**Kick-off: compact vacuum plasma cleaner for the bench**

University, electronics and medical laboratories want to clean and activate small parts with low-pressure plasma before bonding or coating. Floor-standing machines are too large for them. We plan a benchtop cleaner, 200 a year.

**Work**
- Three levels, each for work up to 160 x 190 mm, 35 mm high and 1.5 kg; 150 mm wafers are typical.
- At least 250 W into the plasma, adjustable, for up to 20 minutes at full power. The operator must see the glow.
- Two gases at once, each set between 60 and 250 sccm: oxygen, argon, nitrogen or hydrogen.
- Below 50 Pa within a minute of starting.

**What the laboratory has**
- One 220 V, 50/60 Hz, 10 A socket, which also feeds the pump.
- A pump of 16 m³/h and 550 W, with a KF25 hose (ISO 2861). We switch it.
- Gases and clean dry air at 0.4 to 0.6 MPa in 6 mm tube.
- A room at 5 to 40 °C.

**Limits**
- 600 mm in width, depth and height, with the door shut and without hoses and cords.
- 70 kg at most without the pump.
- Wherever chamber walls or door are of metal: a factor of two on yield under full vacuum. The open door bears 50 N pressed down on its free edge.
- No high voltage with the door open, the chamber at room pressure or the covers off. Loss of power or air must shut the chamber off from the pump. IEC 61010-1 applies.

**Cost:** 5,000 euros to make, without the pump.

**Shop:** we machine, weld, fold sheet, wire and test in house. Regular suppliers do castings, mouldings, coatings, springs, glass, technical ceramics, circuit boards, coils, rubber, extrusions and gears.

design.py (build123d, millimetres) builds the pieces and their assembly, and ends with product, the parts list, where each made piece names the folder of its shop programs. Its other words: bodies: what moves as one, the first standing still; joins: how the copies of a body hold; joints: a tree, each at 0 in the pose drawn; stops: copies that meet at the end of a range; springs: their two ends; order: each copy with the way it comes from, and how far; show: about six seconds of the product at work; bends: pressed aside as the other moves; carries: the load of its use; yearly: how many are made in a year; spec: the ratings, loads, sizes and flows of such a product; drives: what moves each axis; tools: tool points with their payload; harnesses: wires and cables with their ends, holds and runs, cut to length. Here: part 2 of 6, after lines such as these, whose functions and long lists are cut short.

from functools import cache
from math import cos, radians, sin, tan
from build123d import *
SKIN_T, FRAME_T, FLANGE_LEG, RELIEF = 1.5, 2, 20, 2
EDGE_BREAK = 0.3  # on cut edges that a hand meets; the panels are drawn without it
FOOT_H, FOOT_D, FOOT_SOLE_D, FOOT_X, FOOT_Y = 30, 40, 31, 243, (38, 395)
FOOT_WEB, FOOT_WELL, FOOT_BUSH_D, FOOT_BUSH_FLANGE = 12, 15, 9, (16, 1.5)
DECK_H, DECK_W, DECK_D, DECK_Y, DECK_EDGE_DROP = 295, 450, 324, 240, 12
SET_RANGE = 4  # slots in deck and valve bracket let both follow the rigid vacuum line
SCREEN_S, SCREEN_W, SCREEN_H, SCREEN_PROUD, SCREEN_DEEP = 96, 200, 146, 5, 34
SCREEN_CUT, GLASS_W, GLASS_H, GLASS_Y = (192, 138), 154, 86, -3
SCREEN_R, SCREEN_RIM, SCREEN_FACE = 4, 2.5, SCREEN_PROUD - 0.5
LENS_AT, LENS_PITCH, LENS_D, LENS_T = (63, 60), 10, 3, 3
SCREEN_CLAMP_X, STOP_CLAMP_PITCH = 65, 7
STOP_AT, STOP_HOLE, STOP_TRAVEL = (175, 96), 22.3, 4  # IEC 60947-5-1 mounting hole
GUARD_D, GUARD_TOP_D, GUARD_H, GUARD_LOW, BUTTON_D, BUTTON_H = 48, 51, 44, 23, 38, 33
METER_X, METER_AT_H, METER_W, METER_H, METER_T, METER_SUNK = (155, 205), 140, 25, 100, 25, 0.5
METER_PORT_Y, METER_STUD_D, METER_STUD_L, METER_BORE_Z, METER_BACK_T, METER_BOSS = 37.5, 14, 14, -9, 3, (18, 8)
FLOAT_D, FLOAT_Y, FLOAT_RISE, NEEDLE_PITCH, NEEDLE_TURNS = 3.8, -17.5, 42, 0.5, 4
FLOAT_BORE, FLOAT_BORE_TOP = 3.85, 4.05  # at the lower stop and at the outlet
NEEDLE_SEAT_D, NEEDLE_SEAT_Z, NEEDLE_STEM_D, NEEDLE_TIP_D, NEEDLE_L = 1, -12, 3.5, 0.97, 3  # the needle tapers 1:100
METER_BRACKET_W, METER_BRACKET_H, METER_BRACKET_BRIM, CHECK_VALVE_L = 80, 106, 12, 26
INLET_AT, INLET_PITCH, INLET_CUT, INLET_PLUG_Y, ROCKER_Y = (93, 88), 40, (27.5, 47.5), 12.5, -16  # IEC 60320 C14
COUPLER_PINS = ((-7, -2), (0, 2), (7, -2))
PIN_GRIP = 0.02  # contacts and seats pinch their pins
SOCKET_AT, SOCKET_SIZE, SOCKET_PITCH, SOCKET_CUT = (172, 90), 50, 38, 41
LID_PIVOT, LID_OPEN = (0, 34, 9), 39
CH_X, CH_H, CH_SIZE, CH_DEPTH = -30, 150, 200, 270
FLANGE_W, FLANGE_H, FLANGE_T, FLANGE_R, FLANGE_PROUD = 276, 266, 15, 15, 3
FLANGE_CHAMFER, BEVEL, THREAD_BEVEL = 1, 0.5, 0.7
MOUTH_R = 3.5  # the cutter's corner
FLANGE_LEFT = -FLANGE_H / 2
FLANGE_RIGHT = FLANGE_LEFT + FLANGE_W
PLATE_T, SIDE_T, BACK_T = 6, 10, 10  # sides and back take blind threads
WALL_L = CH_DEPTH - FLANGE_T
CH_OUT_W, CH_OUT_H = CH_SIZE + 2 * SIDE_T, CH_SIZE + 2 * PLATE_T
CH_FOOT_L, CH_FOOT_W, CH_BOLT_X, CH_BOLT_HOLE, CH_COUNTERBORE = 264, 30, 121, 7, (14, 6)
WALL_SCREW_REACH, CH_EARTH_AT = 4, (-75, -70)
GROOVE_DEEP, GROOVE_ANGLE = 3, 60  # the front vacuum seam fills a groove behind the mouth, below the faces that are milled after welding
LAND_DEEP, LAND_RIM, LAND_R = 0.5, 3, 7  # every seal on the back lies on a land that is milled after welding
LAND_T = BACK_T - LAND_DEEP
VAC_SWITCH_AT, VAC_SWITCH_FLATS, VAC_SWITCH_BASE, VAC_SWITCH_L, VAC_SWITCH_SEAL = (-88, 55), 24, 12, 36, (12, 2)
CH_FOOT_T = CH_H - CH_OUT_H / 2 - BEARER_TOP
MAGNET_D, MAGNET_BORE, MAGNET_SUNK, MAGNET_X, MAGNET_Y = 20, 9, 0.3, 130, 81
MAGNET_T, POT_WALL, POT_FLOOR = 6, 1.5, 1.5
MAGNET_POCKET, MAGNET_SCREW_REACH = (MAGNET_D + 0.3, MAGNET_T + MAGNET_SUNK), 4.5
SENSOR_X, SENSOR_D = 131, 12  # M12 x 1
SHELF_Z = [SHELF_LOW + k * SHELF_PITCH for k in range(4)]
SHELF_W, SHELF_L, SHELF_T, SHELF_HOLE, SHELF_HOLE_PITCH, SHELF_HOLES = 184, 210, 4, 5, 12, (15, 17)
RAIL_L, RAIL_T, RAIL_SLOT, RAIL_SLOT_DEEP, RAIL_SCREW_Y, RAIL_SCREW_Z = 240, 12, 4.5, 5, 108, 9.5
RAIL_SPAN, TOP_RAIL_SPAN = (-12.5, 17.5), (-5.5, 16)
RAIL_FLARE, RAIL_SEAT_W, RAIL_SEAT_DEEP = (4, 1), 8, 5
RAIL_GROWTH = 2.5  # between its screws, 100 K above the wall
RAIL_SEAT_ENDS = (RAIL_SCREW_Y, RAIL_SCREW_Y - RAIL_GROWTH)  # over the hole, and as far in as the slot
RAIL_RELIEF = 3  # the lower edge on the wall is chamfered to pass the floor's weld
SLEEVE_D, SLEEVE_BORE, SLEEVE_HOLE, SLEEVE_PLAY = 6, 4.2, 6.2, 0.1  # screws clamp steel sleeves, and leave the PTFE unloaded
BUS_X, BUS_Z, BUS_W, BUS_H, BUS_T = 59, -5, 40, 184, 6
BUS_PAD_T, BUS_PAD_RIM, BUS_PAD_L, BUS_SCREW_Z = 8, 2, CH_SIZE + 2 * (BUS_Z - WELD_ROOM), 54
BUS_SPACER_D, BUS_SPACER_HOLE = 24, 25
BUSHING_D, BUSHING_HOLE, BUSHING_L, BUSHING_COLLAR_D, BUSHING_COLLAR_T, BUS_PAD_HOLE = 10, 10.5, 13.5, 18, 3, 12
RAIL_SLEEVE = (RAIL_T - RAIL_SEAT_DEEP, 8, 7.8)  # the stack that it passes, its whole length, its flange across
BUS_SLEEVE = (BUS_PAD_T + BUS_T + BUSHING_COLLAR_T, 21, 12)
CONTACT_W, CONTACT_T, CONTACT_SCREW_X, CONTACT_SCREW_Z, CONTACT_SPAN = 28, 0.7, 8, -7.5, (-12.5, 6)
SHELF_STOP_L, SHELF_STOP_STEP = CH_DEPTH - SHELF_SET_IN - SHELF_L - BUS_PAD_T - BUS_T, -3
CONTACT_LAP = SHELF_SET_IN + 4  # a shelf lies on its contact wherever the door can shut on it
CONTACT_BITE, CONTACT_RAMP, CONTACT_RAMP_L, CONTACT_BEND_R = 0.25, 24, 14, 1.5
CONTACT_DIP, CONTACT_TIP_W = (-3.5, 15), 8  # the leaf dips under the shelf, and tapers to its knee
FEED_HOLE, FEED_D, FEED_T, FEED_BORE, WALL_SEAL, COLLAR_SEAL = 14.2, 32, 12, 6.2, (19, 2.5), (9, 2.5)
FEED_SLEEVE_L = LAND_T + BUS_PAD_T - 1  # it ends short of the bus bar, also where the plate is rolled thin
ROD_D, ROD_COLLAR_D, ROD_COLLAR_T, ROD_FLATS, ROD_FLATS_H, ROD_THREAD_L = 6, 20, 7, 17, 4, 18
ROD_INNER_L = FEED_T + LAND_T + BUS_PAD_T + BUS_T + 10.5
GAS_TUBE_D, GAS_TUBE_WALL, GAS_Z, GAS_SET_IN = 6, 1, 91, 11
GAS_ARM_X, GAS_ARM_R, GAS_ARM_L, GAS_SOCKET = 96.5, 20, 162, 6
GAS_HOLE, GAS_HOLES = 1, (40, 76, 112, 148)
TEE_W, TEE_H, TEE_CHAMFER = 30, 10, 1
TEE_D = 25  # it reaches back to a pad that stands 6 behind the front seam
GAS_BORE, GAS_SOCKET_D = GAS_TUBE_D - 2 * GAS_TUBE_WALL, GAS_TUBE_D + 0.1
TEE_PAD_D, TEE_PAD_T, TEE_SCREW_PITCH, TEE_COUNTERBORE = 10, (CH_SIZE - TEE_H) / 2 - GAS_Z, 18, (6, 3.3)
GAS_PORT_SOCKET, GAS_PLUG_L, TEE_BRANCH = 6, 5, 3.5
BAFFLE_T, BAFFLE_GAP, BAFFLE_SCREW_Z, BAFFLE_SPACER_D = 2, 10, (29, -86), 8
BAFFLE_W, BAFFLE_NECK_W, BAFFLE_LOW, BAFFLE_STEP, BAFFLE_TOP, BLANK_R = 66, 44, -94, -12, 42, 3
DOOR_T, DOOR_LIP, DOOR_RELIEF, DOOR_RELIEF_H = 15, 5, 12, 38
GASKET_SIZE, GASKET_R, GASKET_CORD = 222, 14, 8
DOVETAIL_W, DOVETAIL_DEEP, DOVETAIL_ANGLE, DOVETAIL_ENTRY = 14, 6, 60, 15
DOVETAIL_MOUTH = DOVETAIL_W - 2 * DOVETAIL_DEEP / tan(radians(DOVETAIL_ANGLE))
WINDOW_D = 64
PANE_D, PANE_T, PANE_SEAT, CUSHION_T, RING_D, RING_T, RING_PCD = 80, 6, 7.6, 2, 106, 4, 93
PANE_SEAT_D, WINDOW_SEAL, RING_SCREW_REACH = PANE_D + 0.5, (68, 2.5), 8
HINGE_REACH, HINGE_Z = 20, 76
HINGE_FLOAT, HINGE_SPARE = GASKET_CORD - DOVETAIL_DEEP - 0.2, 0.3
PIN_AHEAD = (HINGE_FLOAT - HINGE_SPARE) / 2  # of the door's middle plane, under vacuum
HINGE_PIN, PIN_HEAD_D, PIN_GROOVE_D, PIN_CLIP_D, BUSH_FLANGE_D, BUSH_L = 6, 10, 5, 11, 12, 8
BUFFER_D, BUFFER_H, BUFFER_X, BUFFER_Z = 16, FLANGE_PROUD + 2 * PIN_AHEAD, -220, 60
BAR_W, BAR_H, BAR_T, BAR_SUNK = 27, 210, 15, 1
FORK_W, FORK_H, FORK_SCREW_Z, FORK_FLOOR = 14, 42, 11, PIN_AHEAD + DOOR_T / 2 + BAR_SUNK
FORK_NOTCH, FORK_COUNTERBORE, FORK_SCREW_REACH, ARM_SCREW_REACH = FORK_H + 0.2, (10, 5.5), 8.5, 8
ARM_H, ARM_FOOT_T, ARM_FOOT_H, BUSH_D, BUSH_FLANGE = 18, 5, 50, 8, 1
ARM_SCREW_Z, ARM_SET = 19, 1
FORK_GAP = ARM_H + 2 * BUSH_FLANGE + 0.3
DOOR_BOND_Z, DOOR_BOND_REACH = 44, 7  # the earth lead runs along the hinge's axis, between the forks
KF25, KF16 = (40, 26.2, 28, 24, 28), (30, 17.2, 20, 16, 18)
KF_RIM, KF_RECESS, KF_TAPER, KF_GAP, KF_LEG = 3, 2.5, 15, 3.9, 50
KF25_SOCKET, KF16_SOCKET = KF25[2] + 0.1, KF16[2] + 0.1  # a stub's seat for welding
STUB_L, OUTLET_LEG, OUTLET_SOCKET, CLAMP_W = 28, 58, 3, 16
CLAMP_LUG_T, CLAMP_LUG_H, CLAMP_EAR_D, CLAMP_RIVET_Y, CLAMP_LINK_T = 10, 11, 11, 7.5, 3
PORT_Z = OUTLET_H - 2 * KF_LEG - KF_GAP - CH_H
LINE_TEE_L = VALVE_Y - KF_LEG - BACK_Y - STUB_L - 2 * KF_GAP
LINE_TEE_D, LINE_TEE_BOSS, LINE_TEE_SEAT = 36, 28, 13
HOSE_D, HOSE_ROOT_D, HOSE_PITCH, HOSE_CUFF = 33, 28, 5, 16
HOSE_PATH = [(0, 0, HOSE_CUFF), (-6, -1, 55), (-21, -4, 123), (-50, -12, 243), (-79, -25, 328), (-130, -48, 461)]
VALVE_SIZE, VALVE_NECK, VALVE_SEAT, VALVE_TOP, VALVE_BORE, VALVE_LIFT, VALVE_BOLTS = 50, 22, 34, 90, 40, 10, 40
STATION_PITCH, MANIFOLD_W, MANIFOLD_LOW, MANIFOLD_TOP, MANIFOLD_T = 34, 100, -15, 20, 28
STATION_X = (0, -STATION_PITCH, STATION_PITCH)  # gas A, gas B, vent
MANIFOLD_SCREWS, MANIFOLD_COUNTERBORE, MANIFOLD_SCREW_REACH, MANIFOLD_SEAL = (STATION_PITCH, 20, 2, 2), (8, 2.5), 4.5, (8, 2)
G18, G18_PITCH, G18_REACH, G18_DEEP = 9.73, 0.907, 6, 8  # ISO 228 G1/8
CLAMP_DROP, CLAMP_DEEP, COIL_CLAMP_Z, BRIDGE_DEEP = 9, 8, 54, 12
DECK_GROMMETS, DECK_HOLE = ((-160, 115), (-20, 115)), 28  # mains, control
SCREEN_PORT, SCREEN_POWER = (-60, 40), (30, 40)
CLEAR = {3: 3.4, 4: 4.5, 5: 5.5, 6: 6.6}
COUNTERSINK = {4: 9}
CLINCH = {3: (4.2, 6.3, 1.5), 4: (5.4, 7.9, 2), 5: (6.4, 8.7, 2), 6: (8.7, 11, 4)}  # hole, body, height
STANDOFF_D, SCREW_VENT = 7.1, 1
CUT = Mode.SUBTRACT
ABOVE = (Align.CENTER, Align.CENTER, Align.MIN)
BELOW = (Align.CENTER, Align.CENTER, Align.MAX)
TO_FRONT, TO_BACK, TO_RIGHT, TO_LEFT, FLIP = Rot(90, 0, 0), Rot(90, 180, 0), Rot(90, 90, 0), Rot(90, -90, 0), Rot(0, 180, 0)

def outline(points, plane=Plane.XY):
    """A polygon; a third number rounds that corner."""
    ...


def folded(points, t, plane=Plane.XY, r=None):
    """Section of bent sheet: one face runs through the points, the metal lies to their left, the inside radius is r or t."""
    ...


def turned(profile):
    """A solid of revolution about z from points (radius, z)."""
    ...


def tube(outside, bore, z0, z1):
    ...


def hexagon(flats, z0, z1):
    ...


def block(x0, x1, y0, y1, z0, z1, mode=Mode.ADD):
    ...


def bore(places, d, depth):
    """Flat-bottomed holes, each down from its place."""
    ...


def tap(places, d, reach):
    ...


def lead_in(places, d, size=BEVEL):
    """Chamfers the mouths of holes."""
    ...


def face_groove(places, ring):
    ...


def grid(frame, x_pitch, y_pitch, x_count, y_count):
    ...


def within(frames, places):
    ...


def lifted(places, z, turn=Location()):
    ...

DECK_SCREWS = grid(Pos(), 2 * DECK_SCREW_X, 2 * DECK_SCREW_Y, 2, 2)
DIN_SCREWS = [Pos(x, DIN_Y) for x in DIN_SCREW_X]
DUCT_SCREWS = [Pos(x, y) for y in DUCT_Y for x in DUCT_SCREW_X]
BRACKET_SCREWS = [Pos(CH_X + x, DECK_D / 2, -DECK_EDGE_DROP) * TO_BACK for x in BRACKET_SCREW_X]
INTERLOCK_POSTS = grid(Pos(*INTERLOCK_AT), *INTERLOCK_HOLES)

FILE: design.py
def make_deck():
    half = DECK_D / 2
    with BuildPart() as part:
        extrude(folded([(half, -FLANGE_LEG), (half, 0), (-half, 0), (-half, -FLANGE_LEG)], SKIN_T, Plane.YZ), DECK_W / 2, both=True)
        with BuildSketch(), Locations(*DECK_SCREWS):
            SlotCenterToCenter(SET_RANGE, 5, 90)
        extrude(amount=-SKIN_T, mode=CUT)
        bore(DIN_SCREWS + DUCT_SCREWS + BRACKET_SCREWS, CLINCH[4][0], SKIN_T)
        bore(INTERLOCK_POSTS, STANDOFF_D, SKIN_T)
        bore(DECK_GROMMETS, DECK_HOLE, SKIN_T)
    return part.part


def make_foot_bush():
    """Moulded into the foot, so that its screw clamps steel."""
    flange, thick = FOOT_BUSH_FLANGE
    with BuildPart() as part:
        Cylinder(FOOT_BUSH_D / 2, FOOT_WEB, align=BELOW)
        Cylinder(flange / 2, thick, align=BELOW)
        Hole(CLEAR[6] / 2)
    return part.part


def make_foot():
    with BuildPart() as part:
        add(turned([(0, 0), (FOOT_D / 2 - 3, 0), (FOOT_D / 2, -FOOT_H / 2, 6), (FOOT_SOLE_D / 2, -FOOT_H, 2), (0, -FOOT_H)]))
        bore([Pos(0, 0, -FOOT_H) * FLIP], FOOT_WELL, FOOT_H - FOOT_WEB)
        bore([Pos()], *FOOT_BUSH_FLANGE)
        Hole(FOOT_BUSH_D / 2)
    return part.part


# ---- Fascia

SCREEN_CLAMPS = [Rot(0, 0, turn) * Pos(x, SCREEN_CUT[1] / 2 - 0.5) for turn in (0, 180) for x in (-SCREEN_CLAMP_X, SCREEN_CLAMP_X)]
LENSES = grid(Pos(*LENS_AT, SCREEN_FACE), LENS_PITCH, 0, 3, 1)  # run, link, power


def make_touch_panel():
    with BuildPart() as keyhole:
        block(-4, 4, -4, 0, -16, -10)
        block(-4, 4, -4, -2, -19, -16)
    with BuildPart() as part:
        with BuildSketch():
            RectangleRounded(SCREEN_W, SCREEN_H, SCREEN_R)
        extrude(amount=SCREEN_PROUD)
        fillet(part.edges().group_by(Axis.Z)[-1], 1.5)
        with BuildSketch(Plane.XY.offset(SCREEN_FACE)):  # the face lies a little under its rim
            RectangleRounded(SCREEN_W - 2 * SCREEN_RIM, SCREEN_H - 2 * SCREEN_RIM, SCREEN_R - SCREEN_RIM)
        extrude(amount=SCREEN_PROUD, mode=CUT)
        with Locations((0, GLASS_Y, SCREEN_PROUD)):
            Box(GLASS_W, GLASS_H, 2, align=BELOW, mode=CUT)
        bore(LENSES, LENS_D - PIN_GRIP, LENS_T)
        Box(SCREEN_CUT[0] - 1, SCREEN_CUT[1] - 1, SCREEN_DEEP, align=BELOW)
        with Locations(*SCREEN_CLAMPS):
            add(keyhole.part, mode=CUT)
        for at, size in ((SCREEN_PORT, (11, 19, 6)), (SCREEN_POWER, (12, 9, 8))):  # D-sub 9 and supply sockets
            with Locations((*at, -SCREEN_DEEP)):
                Box(*size, align=ABOVE, mode=CUT)
    return part.part


def make_touch_glass():
    with BuildPart() as part:
        Box(GLASS_W, GLASS_H, 1.2, align=ABOVE)
    return part.part


def make_lens():
    """A light pipe, pressed into the panel's face."""
    with BuildPart() as part:
        Cylinder(LENS_D / 2, LENS_T, align=BELOW)
    return part.part


def make_screen_clamp():
    """Hooks into the panel's case; its screw bears on the back of the fascia."""
    with BuildPart() as part:
        extrude(outline([(-4, -19), (-2, -19), (-2, -16), (0, -16), (0, -20), (9, -20), (9, -13), (-4, -13)], Plane.YZ), 4, both=True)
        bore([(0, 5, -13)], 4, 7)
    return part.part


def make_stop_guard():
    low, top = GUARD_D / 2, GUARD_TOP_D / 2
    with BuildPart() as part:
        add(turned([(STOP_HOLE / 2, 0), (low, 0), (top, GUARD_H), (top - 2, GUARD_H), (low - 2, 2), (STOP_HOLE / 2, 2)]))
        for side in (-1, 1):
            gap = [(10, GUARD_H + 1), (10, GUARD_H), (15, GUARD_H, 4), (20.5, GUARD_LOW, 4), (top + 3, GUARD_LOW), (top + 3, GUARD_H + 1)]
            extrude(outline([(side * p[0], *p[1:]) for p in gap], Plane.XZ), top + 1, both=True, mode=CUT)
        block(-4.5, 4.5, -top, 3 - low, 0, 5, CUT)  # drain
    return part.part


def make_stop_body():
    with BuildPart() as part:
        add(turned([(0, -24), (10, -24), (10, -12), (11, -12), (11, 2), (14.5, 2), (14.5, 14), (9.1, 14), (9.1, 2), (0, 2)]))
    return part.part


def make_stop_button():
    rim, foot = BUTTON_D / 2, 2 + STOP_TRAVEL
    with BuildPart() as part:
        add(turned([(0, foot), (9, foot), (9, 20), (rim - 3, 20), (rim, 24), (rim, BUTTON_H - 1.5, 3), (0, BUTTON_H)]))
    return part.part


def make_stop_nut():
    with BuildPart() as part:
        add(hexagon(27, -5, 0))
        Hole(11)
    return part.part


def make_stop_contacts():
    """Two break contacts side by side on one carrier."""
    with BuildPart() as part:
        block(-15, 15, -20, 20, -54, -14)
        fillet(part.edges().filter_by(Axis.Z), 2)
        block(-0.3, 0.3, -20, 20, -54, -28, CUT)
        bore([(0, 0, -14)], 20, 10)
        bore(grid(Pos(0, 0, -54) * FLIP, STOP_CLAMP_PITCH, 0, 4, 1), 4, CLAMP_DEEP)
        bore(grid(Pos(0, 20, -49) * TO_BACK, STOP_CLAMP_PITCH, 0, 4, 1), 4.5, 12)
    return part.part


# ---- Flowmeters: needle valve below, tapered bore above; z = 0 is the front face

METER_BOSSES = grid(Pos(0, 0, METER_BACK_T - METER_T) * FLIP, 0, 2 * METER_PORT_Y, 1, 2)


def make_flowmeter():
    upright = Pos(0, 0, METER_BORE_Z) * Rot(-90, 0, 0)
    rest, deep = FLOAT_Y - FLOAT_D / 2, METER_T - METER_BACK_T
    with BuildPart() as part:
        Box(METER_W, METER_H, deep, align=BELOW)
        bore(METER_BOSSES, *METER_BOSS)
        bore(METER_BOSSES[:1], NEEDLE_SEAT_D, deep)
        bore(METER_BOSSES[1:], 5, deep + METER_BORE_Z)
        bore([(0, -METER_PORT_Y)], 6, -NEEDLE_SEAT_Z)
        with Locations(upright):
            add(turned([(0, -METER_PORT_Y), (FLOAT_BORE / 2, -METER_PORT_Y), (FLOAT_BORE / 2, rest),
                        (FLOAT_BORE_TOP / 2, METER_PORT_Y + 3), (0, METER_PORT_Y + 3)]), mode=CUT)
        for y in (rest - 1, rest + FLOAT_D + FLOAT_RISE):  # float stops
            block(-4, 4, y, y + 1, METER_BORE_Z - 0.4, METER_BORE_Z + 0.4)
        for tick in range(11):
            y = FLOAT_Y + tick * FLOAT_RISE / 10
            block(-3.5, 2 if tick % 2 else 5, y - 0.25, y + 0.25, -0.3, 0, CUT)
    return part.part


def make_meter_back():
    with BuildPart() as part:
        block(-METER_W / 2, METER_W / 2, -METER_H / 2, METER_H / 2, -METER_T, METER_BACK_T - METER_T)
        with Locations(*METER_BOSSES):
            Hole(METER_STUD_D / 2)
    return part.part


def make_meter_port():
    """Its head is sealed into the clear body; its threaded stud, from z = 0 on, also holds the meter."""
    with BuildPart() as part:
        with Locations((0, 0, -METER_BACK_T)):
            Cylinder(METER_BOSS[0] / 2, METER_BOSS[1], align=BELOW)
            Cylinder(METER_STUD_D / 2, METER_BACK_T + METER_STUD_L, align=ABOVE)
        with Locations((0, 0, METER_STUD_L)):
            CounterBoreHole(2, G18 / 2, G18_DEEP)
    return part.part


def make_meter_knob():
    """Knob, gland and needle, shut on the seat by the stem's cone. The slender taper meters the gas, and never leaves the seat's bore."""
    tip, shoulder = NEEDLE_SEAT_Z - NEEDLE_L, NEEDLE_SEAT_Z + (NEEDLE_STEM_D - NEEDLE_SEAT_D) / 2
    needle = [(0, tip), (NEEDLE_TIP_D / 2, tip), (NEEDLE_SEAT_D / 2, NEEDLE_SEAT_Z), (NEEDLE_STEM_D / 2, shoulder), (NEEDLE_STEM_D / 2, -5)]
    with BuildPart() as part:
        add(turned([*needle, (3, -5), (3, 1), (8, 1), (8, 10), (9.5, 11), (9.5, 25, 1), (7, 25), (7, 24), (0, 24)]))
        with Locations((0, 0, 12)), PolarLocations(9.8, 18):
            Cylinder(0.8, 11.5, align=ABOVE, mode=CUT)
    return part.part


def make_knob_cap():
    with BuildPart() as part:
        Cylinder(7, 1, align=ABOVE)
    return part.part


def make_meter_float():
    with BuildPart() as part:
        Sphere(FLOAT_D / 2)
    return part.part


def make_check_valve():
    """In the meter's outlet. It opens at 0.1 MPa, so that the float rides in gas at about room pressure while the chamber is empty."""
    with BuildPart() as part:
        Cylinder(G18 / 2, G18_REACH, align=BELOW)
        Cylinder(6.5, CHECK_VALVE_L, align=ABOVE)
        add([hexagon(14, 0, 7), hexagon(14, CHECK_VALVE_L - 12, CHECK_VALVE_L)])
        with Locations((0, 0, CHECK_VALVE_L)):
            CounterBoreHole(2, G18 / 2, G18_DEEP)
    return part.part


# ---- Rear panel's fittings; z = 0 is the panel's outside

def make_bulkhead():
    """Bulkhead union for tube of 6, with a cap nut at its outer end."""
    with BuildPart() as part:
        add(turned([(0, -24), (5, -24), (5, -11), (6, -11), (6, 0), (5, 0), (5, 8), (5.8, 8), (5.8, 17), (4.5, 19), (0, 19)]))
        add([hexagon(14, 0, 4), hexagon(12, 8, 14)])
        Hole(2)
        bore([(0, 0, 19)], 6, 8)
    return part.part


def make_keyed_bulkhead():
    """Gas B's inlet, a quick coupling for tube of 6. Its two keyways take only the plugs for argon and nitrogen."""
    with BuildPart() as part:
        add(turned([(0, -24), (5, -24), (5, -11), (6, -11), (6, 0), (7, 0), (7, 7), (8.5, 7), (8.5, 26, 1), (0, 26)]))
        add(hexagon(17, 0, 5))
        Hole(2)
        bore([(0, 0, 26)], 8, 14)
        with Locations((0, 0, 26)), PolarLocations(0, 2, 0, 240):
            Box(2.5, 6, 8, align=(Align.CENTER, Align.MIN, Align.MAX), mode=CUT)
    return part.part


def make_mains_inlet():
    with BuildPart() as part:
        extrude(outline([(25, 0, 5), (13.5, 28.5, 2), (-13.5, 28.5, 2), (-25, 0, 5), (-13.5, -28.5, 2), (13.5, -28.5, 2)]), 3)
        with BuildSketch():
            RectangleRounded(INLET_CUT[0] - 0.5, INLET_CUT[1] - 0.5, 1)
        extrude(amount=-22)
        extrude(coupler_face(0.3, Plane(Pos(0, INLET_PLUG_Y, 3))), -17, mode=CUT)
        with Locations((0, INLET_PLUG_Y, -14)), Locations(*COUPLER_PINS):
            Box(2, 4, 13, align=ABOVE)
        block(-11, 11, -6.5, 1, 2, 3, CUT)  # fuse drawer
        block(-10.5, 10.5, -6, 0.5, 2, 3.5)
        block(-9.7, 9.7, ROCKER_Y - 6.2, ROCKER_Y + 6.2, -4, 3, CUT)
        bore(grid(Pos(0, 0, 3), INLET_PITCH, 0, 2, 1), CLEAR[3], 3)
    return part.part


def coupler_face(play, plane):
    """IEC 60320 C13."""
    w, h = 11.5 + play, 7.8 + play
    return outline([(-w, -h), (w, -h), (w, h - 4.5), (w - 4.5, h), (4.5 - w, h), (-w, h - 4.5)], plane)


def make_mains_rocker():
    with BuildPart() as part:
        extrude(outline([(-8.5, -2), (8.5, -2), (8.5, 2.5), (0, 2.5), (-8, 5.5)], Plane.XZ), 6.15, both=True)
    return part.part


def make_mains_plug():
    with BuildPart() as part:
        for z, w, h in ((0, 25, 19), (22, 24, 18), (32, 13, 13)):
            with BuildSketch(Plane.XY.offset(z)):
                RectangleRounded(w, h, 4)
        loft(ruled=True)
        extrude(coupler_face(0, Plane.XY), -17)
        with Locations(*COUPLER_PINS):
            Box(2 - PIN_GRIP, 4, 17, align=BELOW, mode=CUT)
        ribs = [(6 - 0.4 * k - dip, 32 + 5 * k + dz) for k in range(4) for dip, dz in ((1.2, 0), (1.2, 1.5), (0, 1.5), (0, 5))]
        add(turned([(0, 32), *ribs, (0, 52)]))
    return part.part


def make_pump_socket():
    _, pivot_y, pivot_z = LID_PIVOT
    with BuildPart() as part:
        with BuildSketch():
            RectangleRounded(SOCKET_SIZE, SOCKET_SIZE, 3)
        extrude(amount=4)
        Cylinder(21, 6, align=ABOVE)
        Cylinder(SOCKET_CUT / 2 - 0.5, 24, align=BELOW)
        extrude(outline([(24, 0), (pivot_y + 5, 0), (pivot_y + 5, pivot_z + 4, 4), (pivot_y - 4, pivot_z + 4), (24, 4)], Plane.YZ), 12.5, both=True)
        block(-10.1, 10.1, 22, pivot_y + 6, 4, pivot_z + 5, CUT)
        bore([Pos(12.5, pivot_y, pivot_z) * Rot(0, 90, 0)], 3.1, 25)
        bore(grid(Pos(0, 0, 4), SOCKET_PITCH, SOCKET_PITCH, 2, 2), CLEAR[3], 4)
        bore(grid(Pos(0, 0, 4), SOCKET_PITCH, SOCKET_PITCH, 2, 2), 7, 1.5)
        with Locations((0, 0, 6)), PolarLocations(9, 3, 90):
            Box(6.4, 1.5 - PIN_GRIP, 18, align=BELOW, mode=CUT)
    return part.part


def make_socket_lid():
    """About its pivot, shut."""
    with BuildPart() as part:
        with BuildSketch(Plane.XY.offset(-2)):
            with Locations((0, -LID_PIVOT[1] - 2)):
                Circle(24)
            Rectangle(20, 20, align=(Align.CENTER, Align.MAX))
        extrude(amount=5)
        fillet(part.edges().group_by(Axis.Z)[-1].filter_by(GeomType.CIRCLE), 1.5)
        Cylinder(3.5, 20, rotation=(0, 90, 0))
        Cylinder(1.5, 25, rotation=(0, 90, 0))
    return part.part


def make_pump_plug():
    with BuildPart() as part:
        Cylinder(17, 15, align=ABOVE)
        fillet(part.edges().group_by(Axis.Z)[-1], 2)
        with Locations(Pos(0, 0, 8) * Rot(90, 0, 0)):
            add(turned([(0, 10), (6.5, 10), (6.5, 30), (4.5, 52), (0, 52)]))
        with PolarLocations(9, 3, 90):
            Box(6.4, 1.5, 17, align=BELOW)
    return part.part


# ---- Chamber. Plates that face front have their front face at z = 0 and the chamber's axis at their origin.

MAGNETS = grid(Pos(MAGNET_X, 0), 0, 2 * MAGNET_Y, 1, 2)
HINGES = [Pos(0, 0, z) for z in (-HINGE_Z, HINGE_Z)]
FORK_SCREWS_Z = [hinge + side * FORK_SCREW_Z for hinge in (-HINGE_Z, HINGE_Z) for side in (-1, 1)]
ARM_SCREWS_Z = [hinge + side * ARM_SCREW_Z for hinge in (-HINGE_Z, HINGE_Z) for side in (-1, 1)]
BUS_SCREWS = grid(Pos(), 0, 2 * BUS_SCREW_Z, 1, 2)
CONTACTS = [Pos(0, z - BUS_Z) for z in SHELF_Z]
CONTACT_SCREWS = grid(Pos(0, CONTACT_SCREW_Z), 2 * CONTACT_SCREW_X, 0, 2, 1)
BAFFLE_SCREWS = [Pos(0, z) for z in BAFFLE_SCREW_Z]
RAIL_SCREWS = grid(Pos(0, RAIL_SCREW_Z), 2 * RAIL_SCREW_Y, 0, 2, 1)
SIDE_TAPS = [Pos(0, z) * place for z in SHELF_Z for place in RAIL_SCREWS]
FLANGE_TAPS = [Pos(FLANGE_LEFT, z, -FLANGE_T / 2) * Rot(0, -90, 0) for z in FORK_SCREWS_Z]
FEED_HOLES = [Pos(x, BUS_Z) for x in (-BUS_X, BUS_X)]
BACK_TAPS = [*within(FEED_HOLES, BUS_SCREWS), *BAFFLE_SCREWS]
GAS_PORTS = [Pos(0, GAS_Z, -LAND_T) * FLIP * Pos(x, 0) for x in STATION_X[::2]]  # gas, vent
MANIFOLD_TAPS = grid(GAS_PORTS[0], *MANIFOLD_SCREWS)
CH_EARTH_TAP = Pos(*CH_EARTH_AT, -BACK_T) * FLIP
# Round lands: middle and diameter. The manifold's: half width, lower and upper edge; it runs out at the top.
ROUND_LANDS = [*[((x, BUS_Z), FEED_D + 2 * LAND_RIM) for x in (-BUS_X, BUS_X)], (VAC_SWITCH_AT, VAC_SWITCH_FLATS + 2 * LAND_RIM)]
MANIFOLD_LAND = (MANIFOLD_W / 2 + LAND_RIM, GAS_Z + MANIFOLD_LOW - LAND_RIM, CH_OUT_H / 2 + 2 * LAND_R)
CH_FOOT_HOLES = grid(Pos(0, 0, CH_FOOT_T), 2 * CH_BOLT_X, 0, 2, 1)


def flange_outline():
    with BuildSketch() as sketch, Locations(((FLANGE_LEFT + FLANGE_RIGHT) / 2, 0)):
        RectangleRounded(FLANGE_W, FLANGE_H, FLANGE_R)
    return sketch.sketch


def make_chamber_flange():
    with BuildPart() as part:
        extrude(flange_outline(), -FLANGE_T)
        with BuildSketch():
            RectangleRounded(CH_SIZE, CH_SIZE, MOUTH_R)
        extrude(amount=-FLANGE_T, mode=CUT)
        chamfer(part.edges().group_by(Axis.Z)[-1], FLANGE_CHAMFER)
        with BuildSketch(Plane.XY.offset(-FLANGE_T)):  # the weld groove is drawn without its bead
            RectangleRounded(CH_SIZE + 2 * GROOVE_DEEP, CH_SIZE + 2 * GROOVE_DEEP, MOUTH_R + GROOVE_DEEP)
        extrude(amount=2 * GROOVE_DEEP, taper=90 - GROOVE_ANGLE, mode=CUT)
        bore(MAGNETS, *MAGNET_POCKET)
        bore(MAGNETS, 4, FLANGE_T)  # M4
        lead_in(MAGNETS, MAGNET_POCKET[0], EDGE_BREAK)
        bore([(SENSOR_X, 0)], SENSOR_D, FLANGE_T)
        lead_in([(SENSOR_X, 0)], SENSOR_D, EDGE_BREAK)
        tap(FLANGE_TAPS, 5, FORK_SCREW_REACH)
    return part.part


def make_chamber_side():
    """z = 0 is the inner face."""
    with BuildPart() as part:
        Box(WALL_L, CH_OUT_H, SIDE_T, align=BELOW)
        tap(SIDE_TAPS, 4, WALL_SCREW_REACH)
    return part.part


def make_chamber_plate():
    """Roof and floor."""
    with BuildPart() as part:
        Box(CH_SIZE, WALL_L, PLATE_T, align=ABOVE)
    return part.part


def make_chamber_back():
    with BuildPart() as part:
        Box(CH_OUT_W, CH_OUT_H, BACK_T, align=BELOW)
        bore([(0, PORT_Z)], KF25_SOCKET, BACK_T)
        half, low, high = MANIFOLD_LAND
        with BuildSketch(Plane.XY.offset(-BACK_T)):
            for at, across in ROUND_LANDS:
                with Locations(at):
                    Circle(across / 2)
            with Locations((0, low)):
                RectangleRounded(2 * half, high - low, LAND_R, align=(Align.CENTER, Align.MIN))
        extrude(amount=LAND_DEEP, mode=CUT)
        bore(FEED_HOLES, FEED_HOLE, BACK_T)
        lead_in(lifted(FEED_HOLES, -LAND_T, FLIP), FEED_HOLE)
        bore([VAC_SWITCH_AT], G18, BACK_T)  # G1/8
        bore(GAS_PORTS, GAS_BORE, BACK_T)
        bore([(0, GAS_Z)], GAS_SOCKET_D, GAS_PORT_SOCKET)
        lead_in([(0, GAS_Z)], GAS_SOCKET_D)
        tap(BACK_TAPS, 4, WALL_SCREW_REACH)
        tap([*lifted(MANIFOLD_TAPS, LAND_DEEP), CH_EARTH_TAP], 4, MANIFOLD_SCREW_REACH + LAND_DEEP)
    return part.part


def make_chamber_foot():
    """Its screws are sunk, so that the generator passes over them."""
    with BuildPart() as part:
        Box(CH_FOOT_L, CH_FOOT_W, CH_FOOT_T, align=ABOVE)
        bore(CH_FOOT_HOLES, CH_BOLT_HOLE, CH_FOOT_T)
        bore(CH_FOOT_HOLES, *CH_COUNTERBORE)
    return part.part


def rail_slot():
    """The shelf's way, flared at both ends to lead it in."""
    (length, flare), end, low, high = RAIL_FLARE, RAIL_L / 2, -SHELF_T / 2, RAIL_SLOT - SHELF_T / 2
    right = [(end - length, low), (end, low - flare), (end, high + flare), (end - length, high)]
    return right + [(-x, y) for x, y in right[::-1]]


def growth_slot():
    """One end of a rail slides on its sleeve as the PTFE warms."""
    with BuildSketch() as sketch, Locations(RAIL_SCREWS[1]):
        SlotCenterToCenter(2 * RAIL_GROWTH, SLEEVE_HOLE)
    return sketch.sketch


def rail(low, high, relief=0):
    """Lies on the wall at z = 0; the shelf's middle plane is y = 0."""
    with BuildPart() as part:
        block(-RAIL_L / 2, RAIL_L / 2, low, high, 0, RAIL_T)
        if relief:
            chamfer(part.edges().group_by(Axis.Z)[0].sort_by(Axis.Y)[0], relief)
        extrude(outline(rail_slot(), Plane.XY.offset(RAIL_T)), -RAIL_SLOT_DEEP, mode=CUT)
        bore(lifted(RAIL_SCREWS[:1], RAIL_T), SLEEVE_HOLE, RAIL_T)
        extrude(growth_slot(), RAIL_T, mode=CUT)
        with BuildSketch(Plane.XY.offset(RAIL_T)):  # the seats of the screw heads run out at the ends
            for side, end in zip((-1, 1), RAIL_SEAT_ENDS):
                SlotCenterPoint((side * RAIL_L / 2, RAIL_SCREW_Z), (side * end, RAIL_SCREW_Z), RAIL_SEAT_W)
        extrude(amount=-RAIL_SEAT_DEEP, mode=CUT)
    return part.part


def make_shelf_rail():
    return rail(*RAIL_SPAN, RAIL_RELIEF)


def make_top_rail():
    return rail(*TOP_RAIL_SPAN)


def sleeve(stack, length, flange):
    """Stands on metal at z = 0 and takes its screw's load; its flange only keeps the PTFE in place."""
    inside, neck, under = SLEEVE_BORE / 2, SLEEVE_D / 2, stack + SLEEVE_PLAY
    return turned([(inside, 0), (neck, 0), (neck, under), (flange / 2, under), (flange / 2, length), (inside, length)])


def make_rail_sleeve():
    return sleeve(*RAIL_SLEEVE)


def make_bus_sleeve():
    return sleeve(*BUS_SLEEVE)


def make_shelf():
    """Alike from both ends and both faces: it takes the polarity of its level, whichever way it goes in."""
    with BuildSketch() as blank:
        RectangleRounded(SHELF_W, SHELF_L, 2)
    holes = [Wire.make_circle(SHELF_HOLE / 2, Plane(place)) for place in grid(Pos(), SHELF_HOLE_PITCH, SHELF_HOLE_PITCH, *SHELF_HOLES)]
    with BuildPart() as part:
        extrude(Face(blank.sketch.wire(), holes), SHELF_T, (0, 0, 1))
    return part.part


def make_bus_insulator():
    """Fills the gap behind a bus bar, so that no glow burns there. It carries no load, and ends clear of the floor's weld."""
    with BuildPart() as part:
        Box(BUS_W + 2 * BUS_PAD_RIM, BUS_PAD_L, BUS_PAD_T, align=ABOVE)
        Hole(BUS_SPACER_HOLE / 2)
        with Locations(*BUS_SCREWS):
            Hole(BUS_PAD_HOLE / 2)
    return part.part

def make_bus_spacer():
    """Between wall and bus bar, so that the feedthrough's nut clamps only metal and ceramic."""
    with BuildPart() as part:
        Cylinder(BUS_SPACER_D / 2, BUS_PAD_T, align=ABOVE)
        Hole(FEED_HOLE / 2)
    return part.part


def make_bus_bar():
    with BuildPart() as part:
        Box(BUS_W, BUS_H, BUS_T, align=ABOVE)
        Hole(CLEAR[6] / 2)
        with Locations(*BUS_SCREWS):
            Hole(BUSHING_HOLE / 2)
        with Locations(*CONTACTS), Locations(*CONTACT_SCREWS):
            Hole(2)  # M4
    return part.part


def make_bus_bushing():
    """Keeps an earthed sleeve off the bus bar."""
    with BuildPart() as part:
        Cylinder(BUSHING_COLLAR_D / 2, BUSHING_COLLAR_T, align=ABOVE)
        Cylinder(BUSHING_D / 2, BUSHING_L, align=BELOW)
        chamfer(part.edges().group_by(Axis.Z)[0], BEVEL)
        Hole(SLEEVE_HOLE / 2)
    return part.part


def make_contact_spring():
    """Lies on the bus bar at z = 0. Its ramp leads the shelf in, and its knee presses on the shelf's underside with about 4 N."""
    heel, root = CONTACT_SPAN
    knee_y, knee_z = CONTACT_BITE - SHELF_T / 2, SHELF_STOP_L + CONTACT_LAP
    tip_z = knee_z + CONTACT_RAMP_L
    line = [(heel, 0), (root, 0), CONTACT_DIP, (knee_y, knee_z), (knee_y - CONTACT_RAMP_L * tan(radians(CONTACT_RAMP)), tip_z)]
    taper = [(CONTACT_W / 2, SHELF_STOP_L), (CONTACT_TIP_W / 2, knee_z - RELIEF), (CONTACT_TIP_W / 2, tip_z + 1), (CONTACT_W / 2, tip_z + 1)]
    with BuildPart() as part:
        extrude(folded(line, CONTACT_T, Plane.YZ, CONTACT_BEND_R), CONTACT_W / 2, both=True)
        for side in (-1, 1):
            extrude(outline([(side * x, z) for x, z in taper], Plane.XZ), -heel, both=True, mode=CUT)
        bore(lifted(CONTACT_SCREWS, CONTACT_T), CLEAR[4], CONTACT_T)
    return part.part


def make_shelf_stop():
    """Lies at z = 0 on the bar of the other polarity, and stops the shelf well short of it."""
    low, high = CONTACT_SPAN
    with BuildPart() as part:
        block(-CONTACT_W / 2, CONTACT_W / 2, low, high, 0, SHELF_STOP_L)
        block(-CONTACT_W / 2, CONTACT_W / 2, low, SHELF_STOP_STEP, RAIL_SLEEVE[0], SHELF_STOP_L, CUT)
        with Locations(*CONTACT_SCREWS):
            Hole(SLEEVE_HOLE / 2)
    return part.part


def make_feedthrough_insulator():
    """Its flange lies on the outside of the chamber at z = 0."""
    with BuildPart() as part:
        Cylinder(FEED_D / 2, FEED_T, align=ABOVE)
        Cylinder(FEED_HOLE / 2 - 0.1, FEED_SLEEVE_L, align=BELOW)
        chamfer(part.edges().group_by(Axis.Z)[0], BEVEL)
        chamfer(part.edges().group_by(Axis.Z)[-1], 1)
        Hole(FEED_BORE / 2)
        face_groove([FLIP], WALL_SEAL)
        face_groove([(0, 0, FEED_T)], COLLAR_SEAL)
    return part.part


def make_feedthrough_rod():
    """M6 at both ends, with a relief at the collar; z = 0 is the collar's sealing face."""
    collar, back, top = ROD_COLLAR_D / 2, ROD_COLLAR_T, ROD_COLLAR_T + ROD_THREAD_L
    r, root = ROD_D / 2, ROD_D / 2 - THREAD_BEVEL
    with BuildPart() as part:
        add(turned([(0, -ROD_INNER_L), (root, -ROD_INNER_L), (r, THREAD_BEVEL - ROD_INNER_L), (r, 0), (collar, 0), (collar, back),
                    (root, back), (root, back + RELIEF), (r, back + RELIEF + THREAD_BEVEL), (r, top - THREAD_BEVEL), (root, top), (0, top)]))
        for side in (-1, 1):  # spanner flats
            block(side * ROD_FLATS / 2, side * collar, -collar, collar, back - ROD_FLATS_H, back, CUT)
    return part.part


def make_baffle():
    right = [(BAFFLE_W / 2, BAFFLE_LOW), (BAFFLE_W / 2, BAFFLE_STEP), (BAFFLE_NECK_W / 2, BAFFLE_STEP), (BAFFLE_NECK_W / 2, BAFFLE_TOP)]
    with BuildPart() as part:
        extrude(outline([(side * x, y, BLANK_R) for side in (1, -1) for x, y in right[::side]]), BAFFLE_T)
        with Locations(*BAFFLE_SCREWS):
            Hole(CLEAR[4] / 2)
    return part.part


def make_baffle_spacer():
    with BuildPart() as part:
        Cylinder(BAFFLE_SPACER_D / 2, BAFFLE_GAP, align=ABOVE)
        Hole(CLEAR[4] / 2)
    return part.part


TEE_SOCKETS = [*[Pos(side * TEE_W / 2, 0) * Rot(0, side * 90, 0) for side in (-1, 1)], Pos(0, 0, TEE_H / 2 - TEE_D) * FLIP]
GAS_ARM_START = TEE_W / 2 - GAS_SOCKET
TEE_SEAT = Pos(0, TEE_H / 2, (TEE_H + TEE_PAD_D) / 2 - TEE_D) * TO_FRONT  # where it lies on its pad; z points down
TEE_SCREWS = grid(Pos(), TEE_SCREW_PITCH, 0, 2, 1)
TEE_HOLES = within([TEE_SEAT * Pos(0, 0, TEE_H)], TEE_SCREWS)


def make_gas_tee():
    """The arms' axis is x; the feed tube comes from -z."""
    front = TEE_H / 2
    with BuildPart() as part:
        block(-TEE_W / 2, TEE_W / 2, -TEE_H / 2, TEE_H / 2, front - TEE_D, front)
        chamfer(part.edges().filter_by(Axis.X).group_by(Axis.Z)[-1], TEE_CHAMFER)
        bore(TEE_SOCKETS[:1], GAS_BORE, TEE_W)
        bore(TEE_SOCKETS[2:], TEE_BRANCH, TEE_D - front)
        bore(TEE_SOCKETS, GAS_SOCKET_D, GAS_SOCKET)
        bore(TEE_HOLES, CLEAR[3], TEE_H)
        bore(TEE_HOLES, *TEE_COUNTERBORE)
    return part.part


def make_tee_pad():
    """Stitch-welded under the roof, which is too thin for blind threads, once the front seam is closed."""
    with BuildPart() as part:
        Box(TEE_W, TEE_PAD_D, TEE_PAD_T, align=BELOW)
        bore(TEE_SCREWS, 3, TEE_PAD_T)  # M3
    return part.part


def make_gas_arm():
    with BuildPart() as part:
        with BuildLine():
            FilletPolyline((GAS_ARM_START, 0), (GAS_ARM_X, 0), (GAS_ARM_X, -GAS_ARM_L), radius=GAS_ARM_R)
        with BuildSketch(Plane.YZ.offset(GAS_ARM_START)):
            Circle(GAS_TUBE_D / 2)
            Circle(GAS_BORE / 2, mode=CUT)
        sweep()
        # The jets blow across the mouth.
        bore([Pos(GAS_ARM_X, -drop) * Rot(0, 90, 0) for drop in GAS_HOLES], GAS_HOLE, GAS_TUBE_D)
    return part.part


def make_gas_plug():
    with BuildPart() as part:
        Cylinder(GAS_BORE / 2 - 0.05, GAS_PLUG_L, align=ABOVE)
        chamfer(part.edges().group_by(Axis.Z)[-1], BEVEL)
    return part.part


GAS_FEED_START = TEE_D - TEE_H / 2 - GAS_SOCKET
GAS_FEED_L = CH_DEPTH + GAS_PORT_SOCKET - 1 - GAS_SET_IN - GAS_FEED_START


def make_gas_feed_tube():
    """Its rear end slips into a socket of the back wall."""
    with BuildPart() as part:
        Cylinder(GAS_TUBE_D / 2, GAS_FEED_L, align=ABOVE)
        Hole(GAS_BORE / 2)
    return part.part


def make_magnet_pot():
    """Its rim is z = 0. The screw bears on its steel floor, and leaves the brittle ring unloaded."""
    with BuildPart() as part:
        Cylinder(MAGNET_D / 2, MAGNET_T, align=BELOW)
        chamfer(part.edges().group_by(Axis.Z)[0], BEVEL)
        CounterBoreHole(CLEAR[4] / 2, MAGNET_D / 2 - POT_WALL, MAGNET_T - POT_FLOOR)
    return part.part


def make_magnet():
    return tube(MAGNET_D - 2 * POT_WALL, MAGNET_BORE, POT_FLOOR - MAGNET_T, 0)


def make_door_sensor():
    with BuildPart() as part:
        add(turned([(0, -45), (4, -45), (4, -40), (6, -40), (6, 0), (5, 0), (5, -2), (0, -2)]))
    return part.part


def make_sensor_face():
    with BuildPart() as part:
        Cylinder(5, 2, align=BELOW)
    return part.part


def make_vacuum_switch():
    """Its base, with the diaphragm; z = 0 lies on the chamber."""
    with BuildPart() as part:
        add(hexagon(VAC_SWITCH_FLATS, 0, VAC_SWITCH_BASE))
        Cylinder(G18 / 2, G18_DEEP, align=BELOW)
        bore([Pos()], 2, G18_DEEP)
        face_groove([FLIP], VAC_SWITCH_SEAL)
    return part.part


def make_vacuum_switch_head():
    with BuildPart() as part, Locations((0, 0, VAC_SWITCH_BASE)):
        Cylinder(VAC_SWITCH_FLATS / 2 - 0.5, VAC_SWITCH_L - VAC_SWITCH_BASE, align=ABOVE)
        fillet(part.edges().group_by(Axis.Z)[-1], 1.5)
    return part.part


# ---- Door; z = 0 is its inner face

RING_SCREWS = PolarLocations(RING_PCD / 2, 6).local_locations
DOOR_TAPS = [Pos(FLANGE_LEFT, z, DOOR_T / 2) * Rot(0, -90, 0) for z in ARM_SCREWS_Z]
DOOR_BOND_TAP = Pos(FLANGE_LEFT, DOOR_BOND_Z, DOOR_T / 2) * Rot(0, -90, 0)
DOVETAIL_START = Pos(-GASKET_SIZE / 2, 0) * FLIP


def gasket_loop(section):
    """A section, given about the gasket's line and the door's inner face, led round the mouth."""
    with BuildSketch() as square:
        RectangleRounded(GASKET_SIZE, GASKET_SIZE, GASKET_R)
    with BuildPart() as part:
        sweep(Plane.XZ * Pos(GASKET_SIZE / 2, 0) * section, square.wire())
    return part.part


def door_outline():
    """Both free corners are relieved behind a lip, for the fingers."""
    top, relief_x, relief_y = FLANGE_H / 2, FLANGE_RIGHT - DOOR_RELIEF, FLANGE_H / 2 - DOOR_RELIEF_H
    upper = [(FLANGE_RIGHT, relief_y, 5), (relief_x, relief_y, 6), (relief_x, top, 8), (FLANGE_LEFT, top, FLANGE_R)]
    return outline(upper + [(x, -y, r) for x, y, r in upper[::-1]])


def make_door():
    with BuildPart() as part:
        extrude(door_outline(), DOOR_T - DOOR_LIP)
        extrude(Pos(0, 0, DOOR_T) * flange_outline(), -DOOR_LIP)
        bore([(0, 0, DOOR_T)], WINDOW_D, DOOR_T)
        chamfer(part.edges().group_by(Axis.Z)[0] + part.edges().group_by(Axis.Z)[-1], FLANGE_CHAMFER)
        bore([(0, 0, DOOR_T)], PANE_SEAT_D, PANE_SEAT)
        lead_in([(0, 0, DOOR_T)], PANE_SEAT_D)
        face_groove([(0, 0, DOOR_T - PANE_SEAT)], WINDOW_SEAL)
        tap(lifted(RING_SCREWS, DOOR_T), 4, RING_SCREW_REACH)
        mouth = DOVETAIL_MOUTH / 2
        add(gasket_loop(outline([(-mouth, 0), (mouth, 0), (DOVETAIL_W / 2, DOVETAIL_DEEP), (-DOVETAIL_W / 2, DOVETAIL_DEEP)])), mode=CUT)
        bore([DOVETAIL_START], DOVETAIL_ENTRY, DOVETAIL_DEEP)  # the cutter's way in, which vents the groove
        bore(lifted(MAGNETS, 0, FLIP), *MAGNET_POCKET)
        tap(lifted(MAGNETS, MAGNET_POCKET[1], FLIP), 4, MAGNET_SCREW_REACH)
        tap(DOOR_TAPS, 5, ARM_SCREW_REACH)
        tap([DOOR_BOND_TAP], 4, DOOR_BOND_REACH)
    return part.part


def make_door_gasket():
    with BuildSketch() as cord, Locations((0, DOVETAIL_DEEP - GASKET_CORD / 2)):
        Circle(GASKET_CORD / 2)
    return gasket_loop(cord.sketch)


def make_window():
    with BuildPart() as part:
        Cylinder(PANE_D / 2, PANE_T, align=ABOVE)
        chamfer(part.edges().filter_by(GeomType.CIRCLE), BEVEL)
    return part.part


def make_window_cushion():
    return tube(PANE_D, WINDOW_D + 2, 0, CUSHION_T)


def make_window_ring():
    inner, outer = WINDOW_D / 2, RING_D / 2
    with BuildPart() as part:
        add(turned([(inner, 0), (outer, 0), (outer, RING_T - 1), (outer - 1, RING_T), (inner + 2, RING_T), (inner, RING_T - 2)]))
        with Locations(*lifted(RING_SCREWS, RING_T)):
            CounterSinkHole(CLEAR[4] / 2, COUNTERSINK[4] / 2, counter_sink_angle=90)
    return part.part


BAR_HOLES = [Pos(FORK_W - BAR_W, y, BAR_SUNK - FLANGE_T / 2) * Rot(0, -90, 0) for y in FORK_SCREWS_Z]
BAR_BOND_TAP = Pos(-HINGE_REACH, -DOOR_BOND_Z)


def make_hinge_bar():
    """x = 0 lies on the flange's edge, z = 0 is its front. Its notches locate the forks."""
    with BuildPart() as part:
        block(-BAR_W, 0, -BAR_H / 2, BAR_H / 2, -BAR_T, 0)
        for y in (-HINGE_Z, HINGE_Z):
            block(-BAR_W, FORK_W - BAR_W, y - FORK_NOTCH / 2, y + FORK_NOTCH / 2, -BAR_T, 0, CUT)
        bore(BAR_HOLES, CLEAR[5], BAR_W)
        tap([BAR_BOND_TAP], 4, DOOR_BOND_REACH)
    return part.part


FORK_HOLES = [Pos(-FORK_W / 2, PIN_AHEAD + (DOOR_T + FLANGE_T) / 2, z) * TO_LEFT for z in (-FORK_SCREW_Z, FORK_SCREW_Z)]
ARM_HOLES = [Pos(HINGE_REACH, 0, z) * TO_RIGHT for z in (-ARM_SCREW_Z, ARM_SCREW_Z)]


def pin_slot():
    with BuildSketch() as sketch:
        SlotCenterToCenter(HINGE_FLOAT + HINGE_SPARE, HINGE_PIN, 90)
    return sketch.sketch


def setting_slots():
    """In the arm's foot, on the face that lies on the door."""
    with BuildSketch(*[Plane(place) for place in ARM_HOLES]) as sketch:
        SlotCenterToCenter(ARM_SET, CLEAR[5])
    return sketch.sketch


def make_hinge_fork():
    """About the pin, which turns in a bush in each lug."""
    half, gap = FORK_W / 2, FORK_GAP / 2
    with BuildPart() as part:
        with BuildSketch():
            Rectangle(FORK_W, FORK_FLOOR + BAR_T, align=(Align.CENTER, Align.MIN))
            Circle(half)
        extrude(amount=FORK_H / 2, both=True)
        block(-half, half, -FORK_W, FORK_FLOOR, -gap, gap, CUT)
        Hole(BUSH_D / 2)  # H7
        bore(FORK_HOLES, CLEAR[5], FORK_W)
        bore(FORK_HOLES, *FORK_COUNTERBORE)
    return part.part


def make_hinge_arm():
    """About the middle of its slot, door shut. The slot stands square to the door, so the door's weight bears on its flanks at every angle."""
    half = DOOR_T / 2
    with BuildPart() as part:
        with BuildSketch():
            Rectangle(HINGE_REACH, DOOR_T, align=(Align.MIN, Align.CENTER))
            Circle(half)
            add(pin_slot(), mode=CUT)
        extrude(amount=ARM_H / 2, both=True)
        block(HINGE_REACH - ARM_FOOT_T, HINGE_REACH, -half, half, -ARM_FOOT_H / 2, ARM_FOOT_H / 2)
        extrude(setting_slots(), -ARM_FOOT_T, mode=CUT)
    return part.part


def make_hinge_pin():
    """z = 0 is under its head; the groove takes a DIN 6799 clip."""
    r, head, root, end = HINGE_PIN / 2 - 0.02, PIN_HEAD_D / 2, PIN_GROOVE_D / 2, -FORK_H - 3.5
    groove = [(r, -FORK_H - 0.9), (root, -FORK_H - 0.9), (root, -FORK_H - 0.15), (r, -FORK_H - 0.15)]
    with BuildPart() as part:
        add(turned([(0, end), (r - 0.5, end), (r, end + 0.5), *groove, (r, 0), (head, 0), (head, 1.5), (head - 0.5, 2), (0, 2)]))
    return part.part


def make_hinge_bush():
    with BuildPart() as part:
        add([tube(BUSH_D, HINGE_PIN, BUSH_FLANGE - BUSH_L, 0), tube(BUSH_FLANGE_D, HINGE_PIN, 0, BUSH_FLANGE)])
    return part.part


def make_hinge_clip():
    with BuildPart() as part:
        add(tube(PIN_CLIP_D, PIN_GROOVE_D, 0, 0.7))
        block(0, PIN_CLIP_D, -2.1, 2.1, 0, 0.7, CUT)
    return part.part


def make_door_buffer():
    """Sticks on z = 0."""
    with BuildPart() as part:
        Cylinder(BUFFER_D / 2, BUFFER_H, align=BELOW)
        fillet(part.edges().group_by(Axis.Z)[0], 1)
    return part.part


# ---- Vacuum line

def kf_end(size, length):
    """A KF flange with its face at z = 0, and its tube down to -length."""
    flange, recess, neck, inside = (d / 2 for d in size[:4])
    back = KF_RIM + (flange - neck) * tan(radians(KF_TAPER))
    return turned([(inside, -length), (neck, -length), (neck, -back), (flange, -KF_RIM), (flange, 0), (recess, 0), (recess, -KF_RECESS), (inside, -KF_RECESS)])


def make_kf25_stub():
    return kf_end(KF25, STUB_L)


def make_outlet_stub():
    return kf_end(KF25, OUTLET_LEG - VALVE_SIZE / 2 + OUTLET_SOCKET)


def make_kf16_stub():
    return kf_end(KF16, STUB_L)


def make_line_tee():
    half, side = LINE_TEE_L / 2, Pos(LINE_TEE_D / 2, 0) * Rot(0, 90, 0)
    with BuildPart() as part:
        with Locations(Pos(0, 0, half), Pos(0, 0, -half) * Rot(180, 0, 0)):
            add(kf_end(KF25, half))
        add(tube(LINE_TEE_D, KF25[3], -LINE_TEE_BOSS / 2, LINE_TEE_BOSS / 2))
        bore([side], KF16_SOCKET, LINE_TEE_D / 2 - LINE_TEE_SEAT)
        bore([side], KF16[3], LINE_TEE_D / 2)
    return part.part


def make_elbow():
    """From a flange at the origin along z, then up y."""
    straight = 20
    with BuildPart() as part:
        with BuildSketch(Plane.XY.offset(straight)):
            Circle(KF25[2] / 2)
            Circle(KF25[3] / 2, mode=CUT)
        revolve(axis=Axis((0, KF_LEG - straight, straight), (-1, 0, 0)), revolution_arc=90)
        with Locations(Rot(180, 0, 0), Pos(0, KF_LEG, KF_LEG) * Rot(-90, 0, 0)):
            add(kf_end(KF25, straight))
    return part.part


def make_pump_hose():
    with BuildLine() as line:
        Spline(*HOSE_PATH, tangents=((0, 0, 1), Vector(HOSE_PATH[-1]) - Vector(HOSE_PATH[-2])))
    path = line.edge()
    folds = round(path.length / HOSE_PITCH)
    wave = [((k + part) / folds, d) for k in range(folds) for part, d in ((0, HOSE_ROOT_D), (0.3, HOSE_D), (0.7, HOSE_D))] + [(1, HOSE_ROOT_D)]

    def across(u):
        return Plane(path @ u, Vector(0, 1, 0).cross(path % u), path % u)

    with BuildPart() as part:
        add(Solid.make_loft([Wire.make_circle(d / 2, across(u)) for u, d in wave], ruled=True))
        add(Solid.make_loft([Wire.make_circle(12.5, across(k / 20)) for k in range(21)], ruled=True), mode=CUT)
        cuff = kf_end((*KF25[:2], KF25[2] - 1, KF25[3]), HOSE_CUFF)
        with Locations(Rot(180, 0, 0), across(1).location * Pos(0, 0, HOSE_CUFF)):
            add(cuff)
    return part.part


def make_centring_ring(size):
    lip, web, inside, half = size[1] / 2 - 0.1, size[4] / 2, size[3] / 2, KF_GAP / 2
    with BuildPart() as part:
        add(turned([(inside, -half - 2), (lip, -half - 2), (lip, -half), (web, -half), (web, half), (lip, half), (lip, half + 2), (inside, half + 2)]))
    return part.part


def clamp_bolt_x(size):
    return -size[0] / 2 - 12


def clamp_hinge_x(size):
    return size[0] / 2 + 9


def clamp_rivet():
    half = CLAMP_LUG_T / 2 + 0.8
    return turned([(0, -half), (2.5, -half, 0.6), (2.5, half, 0.6), (0, half)])
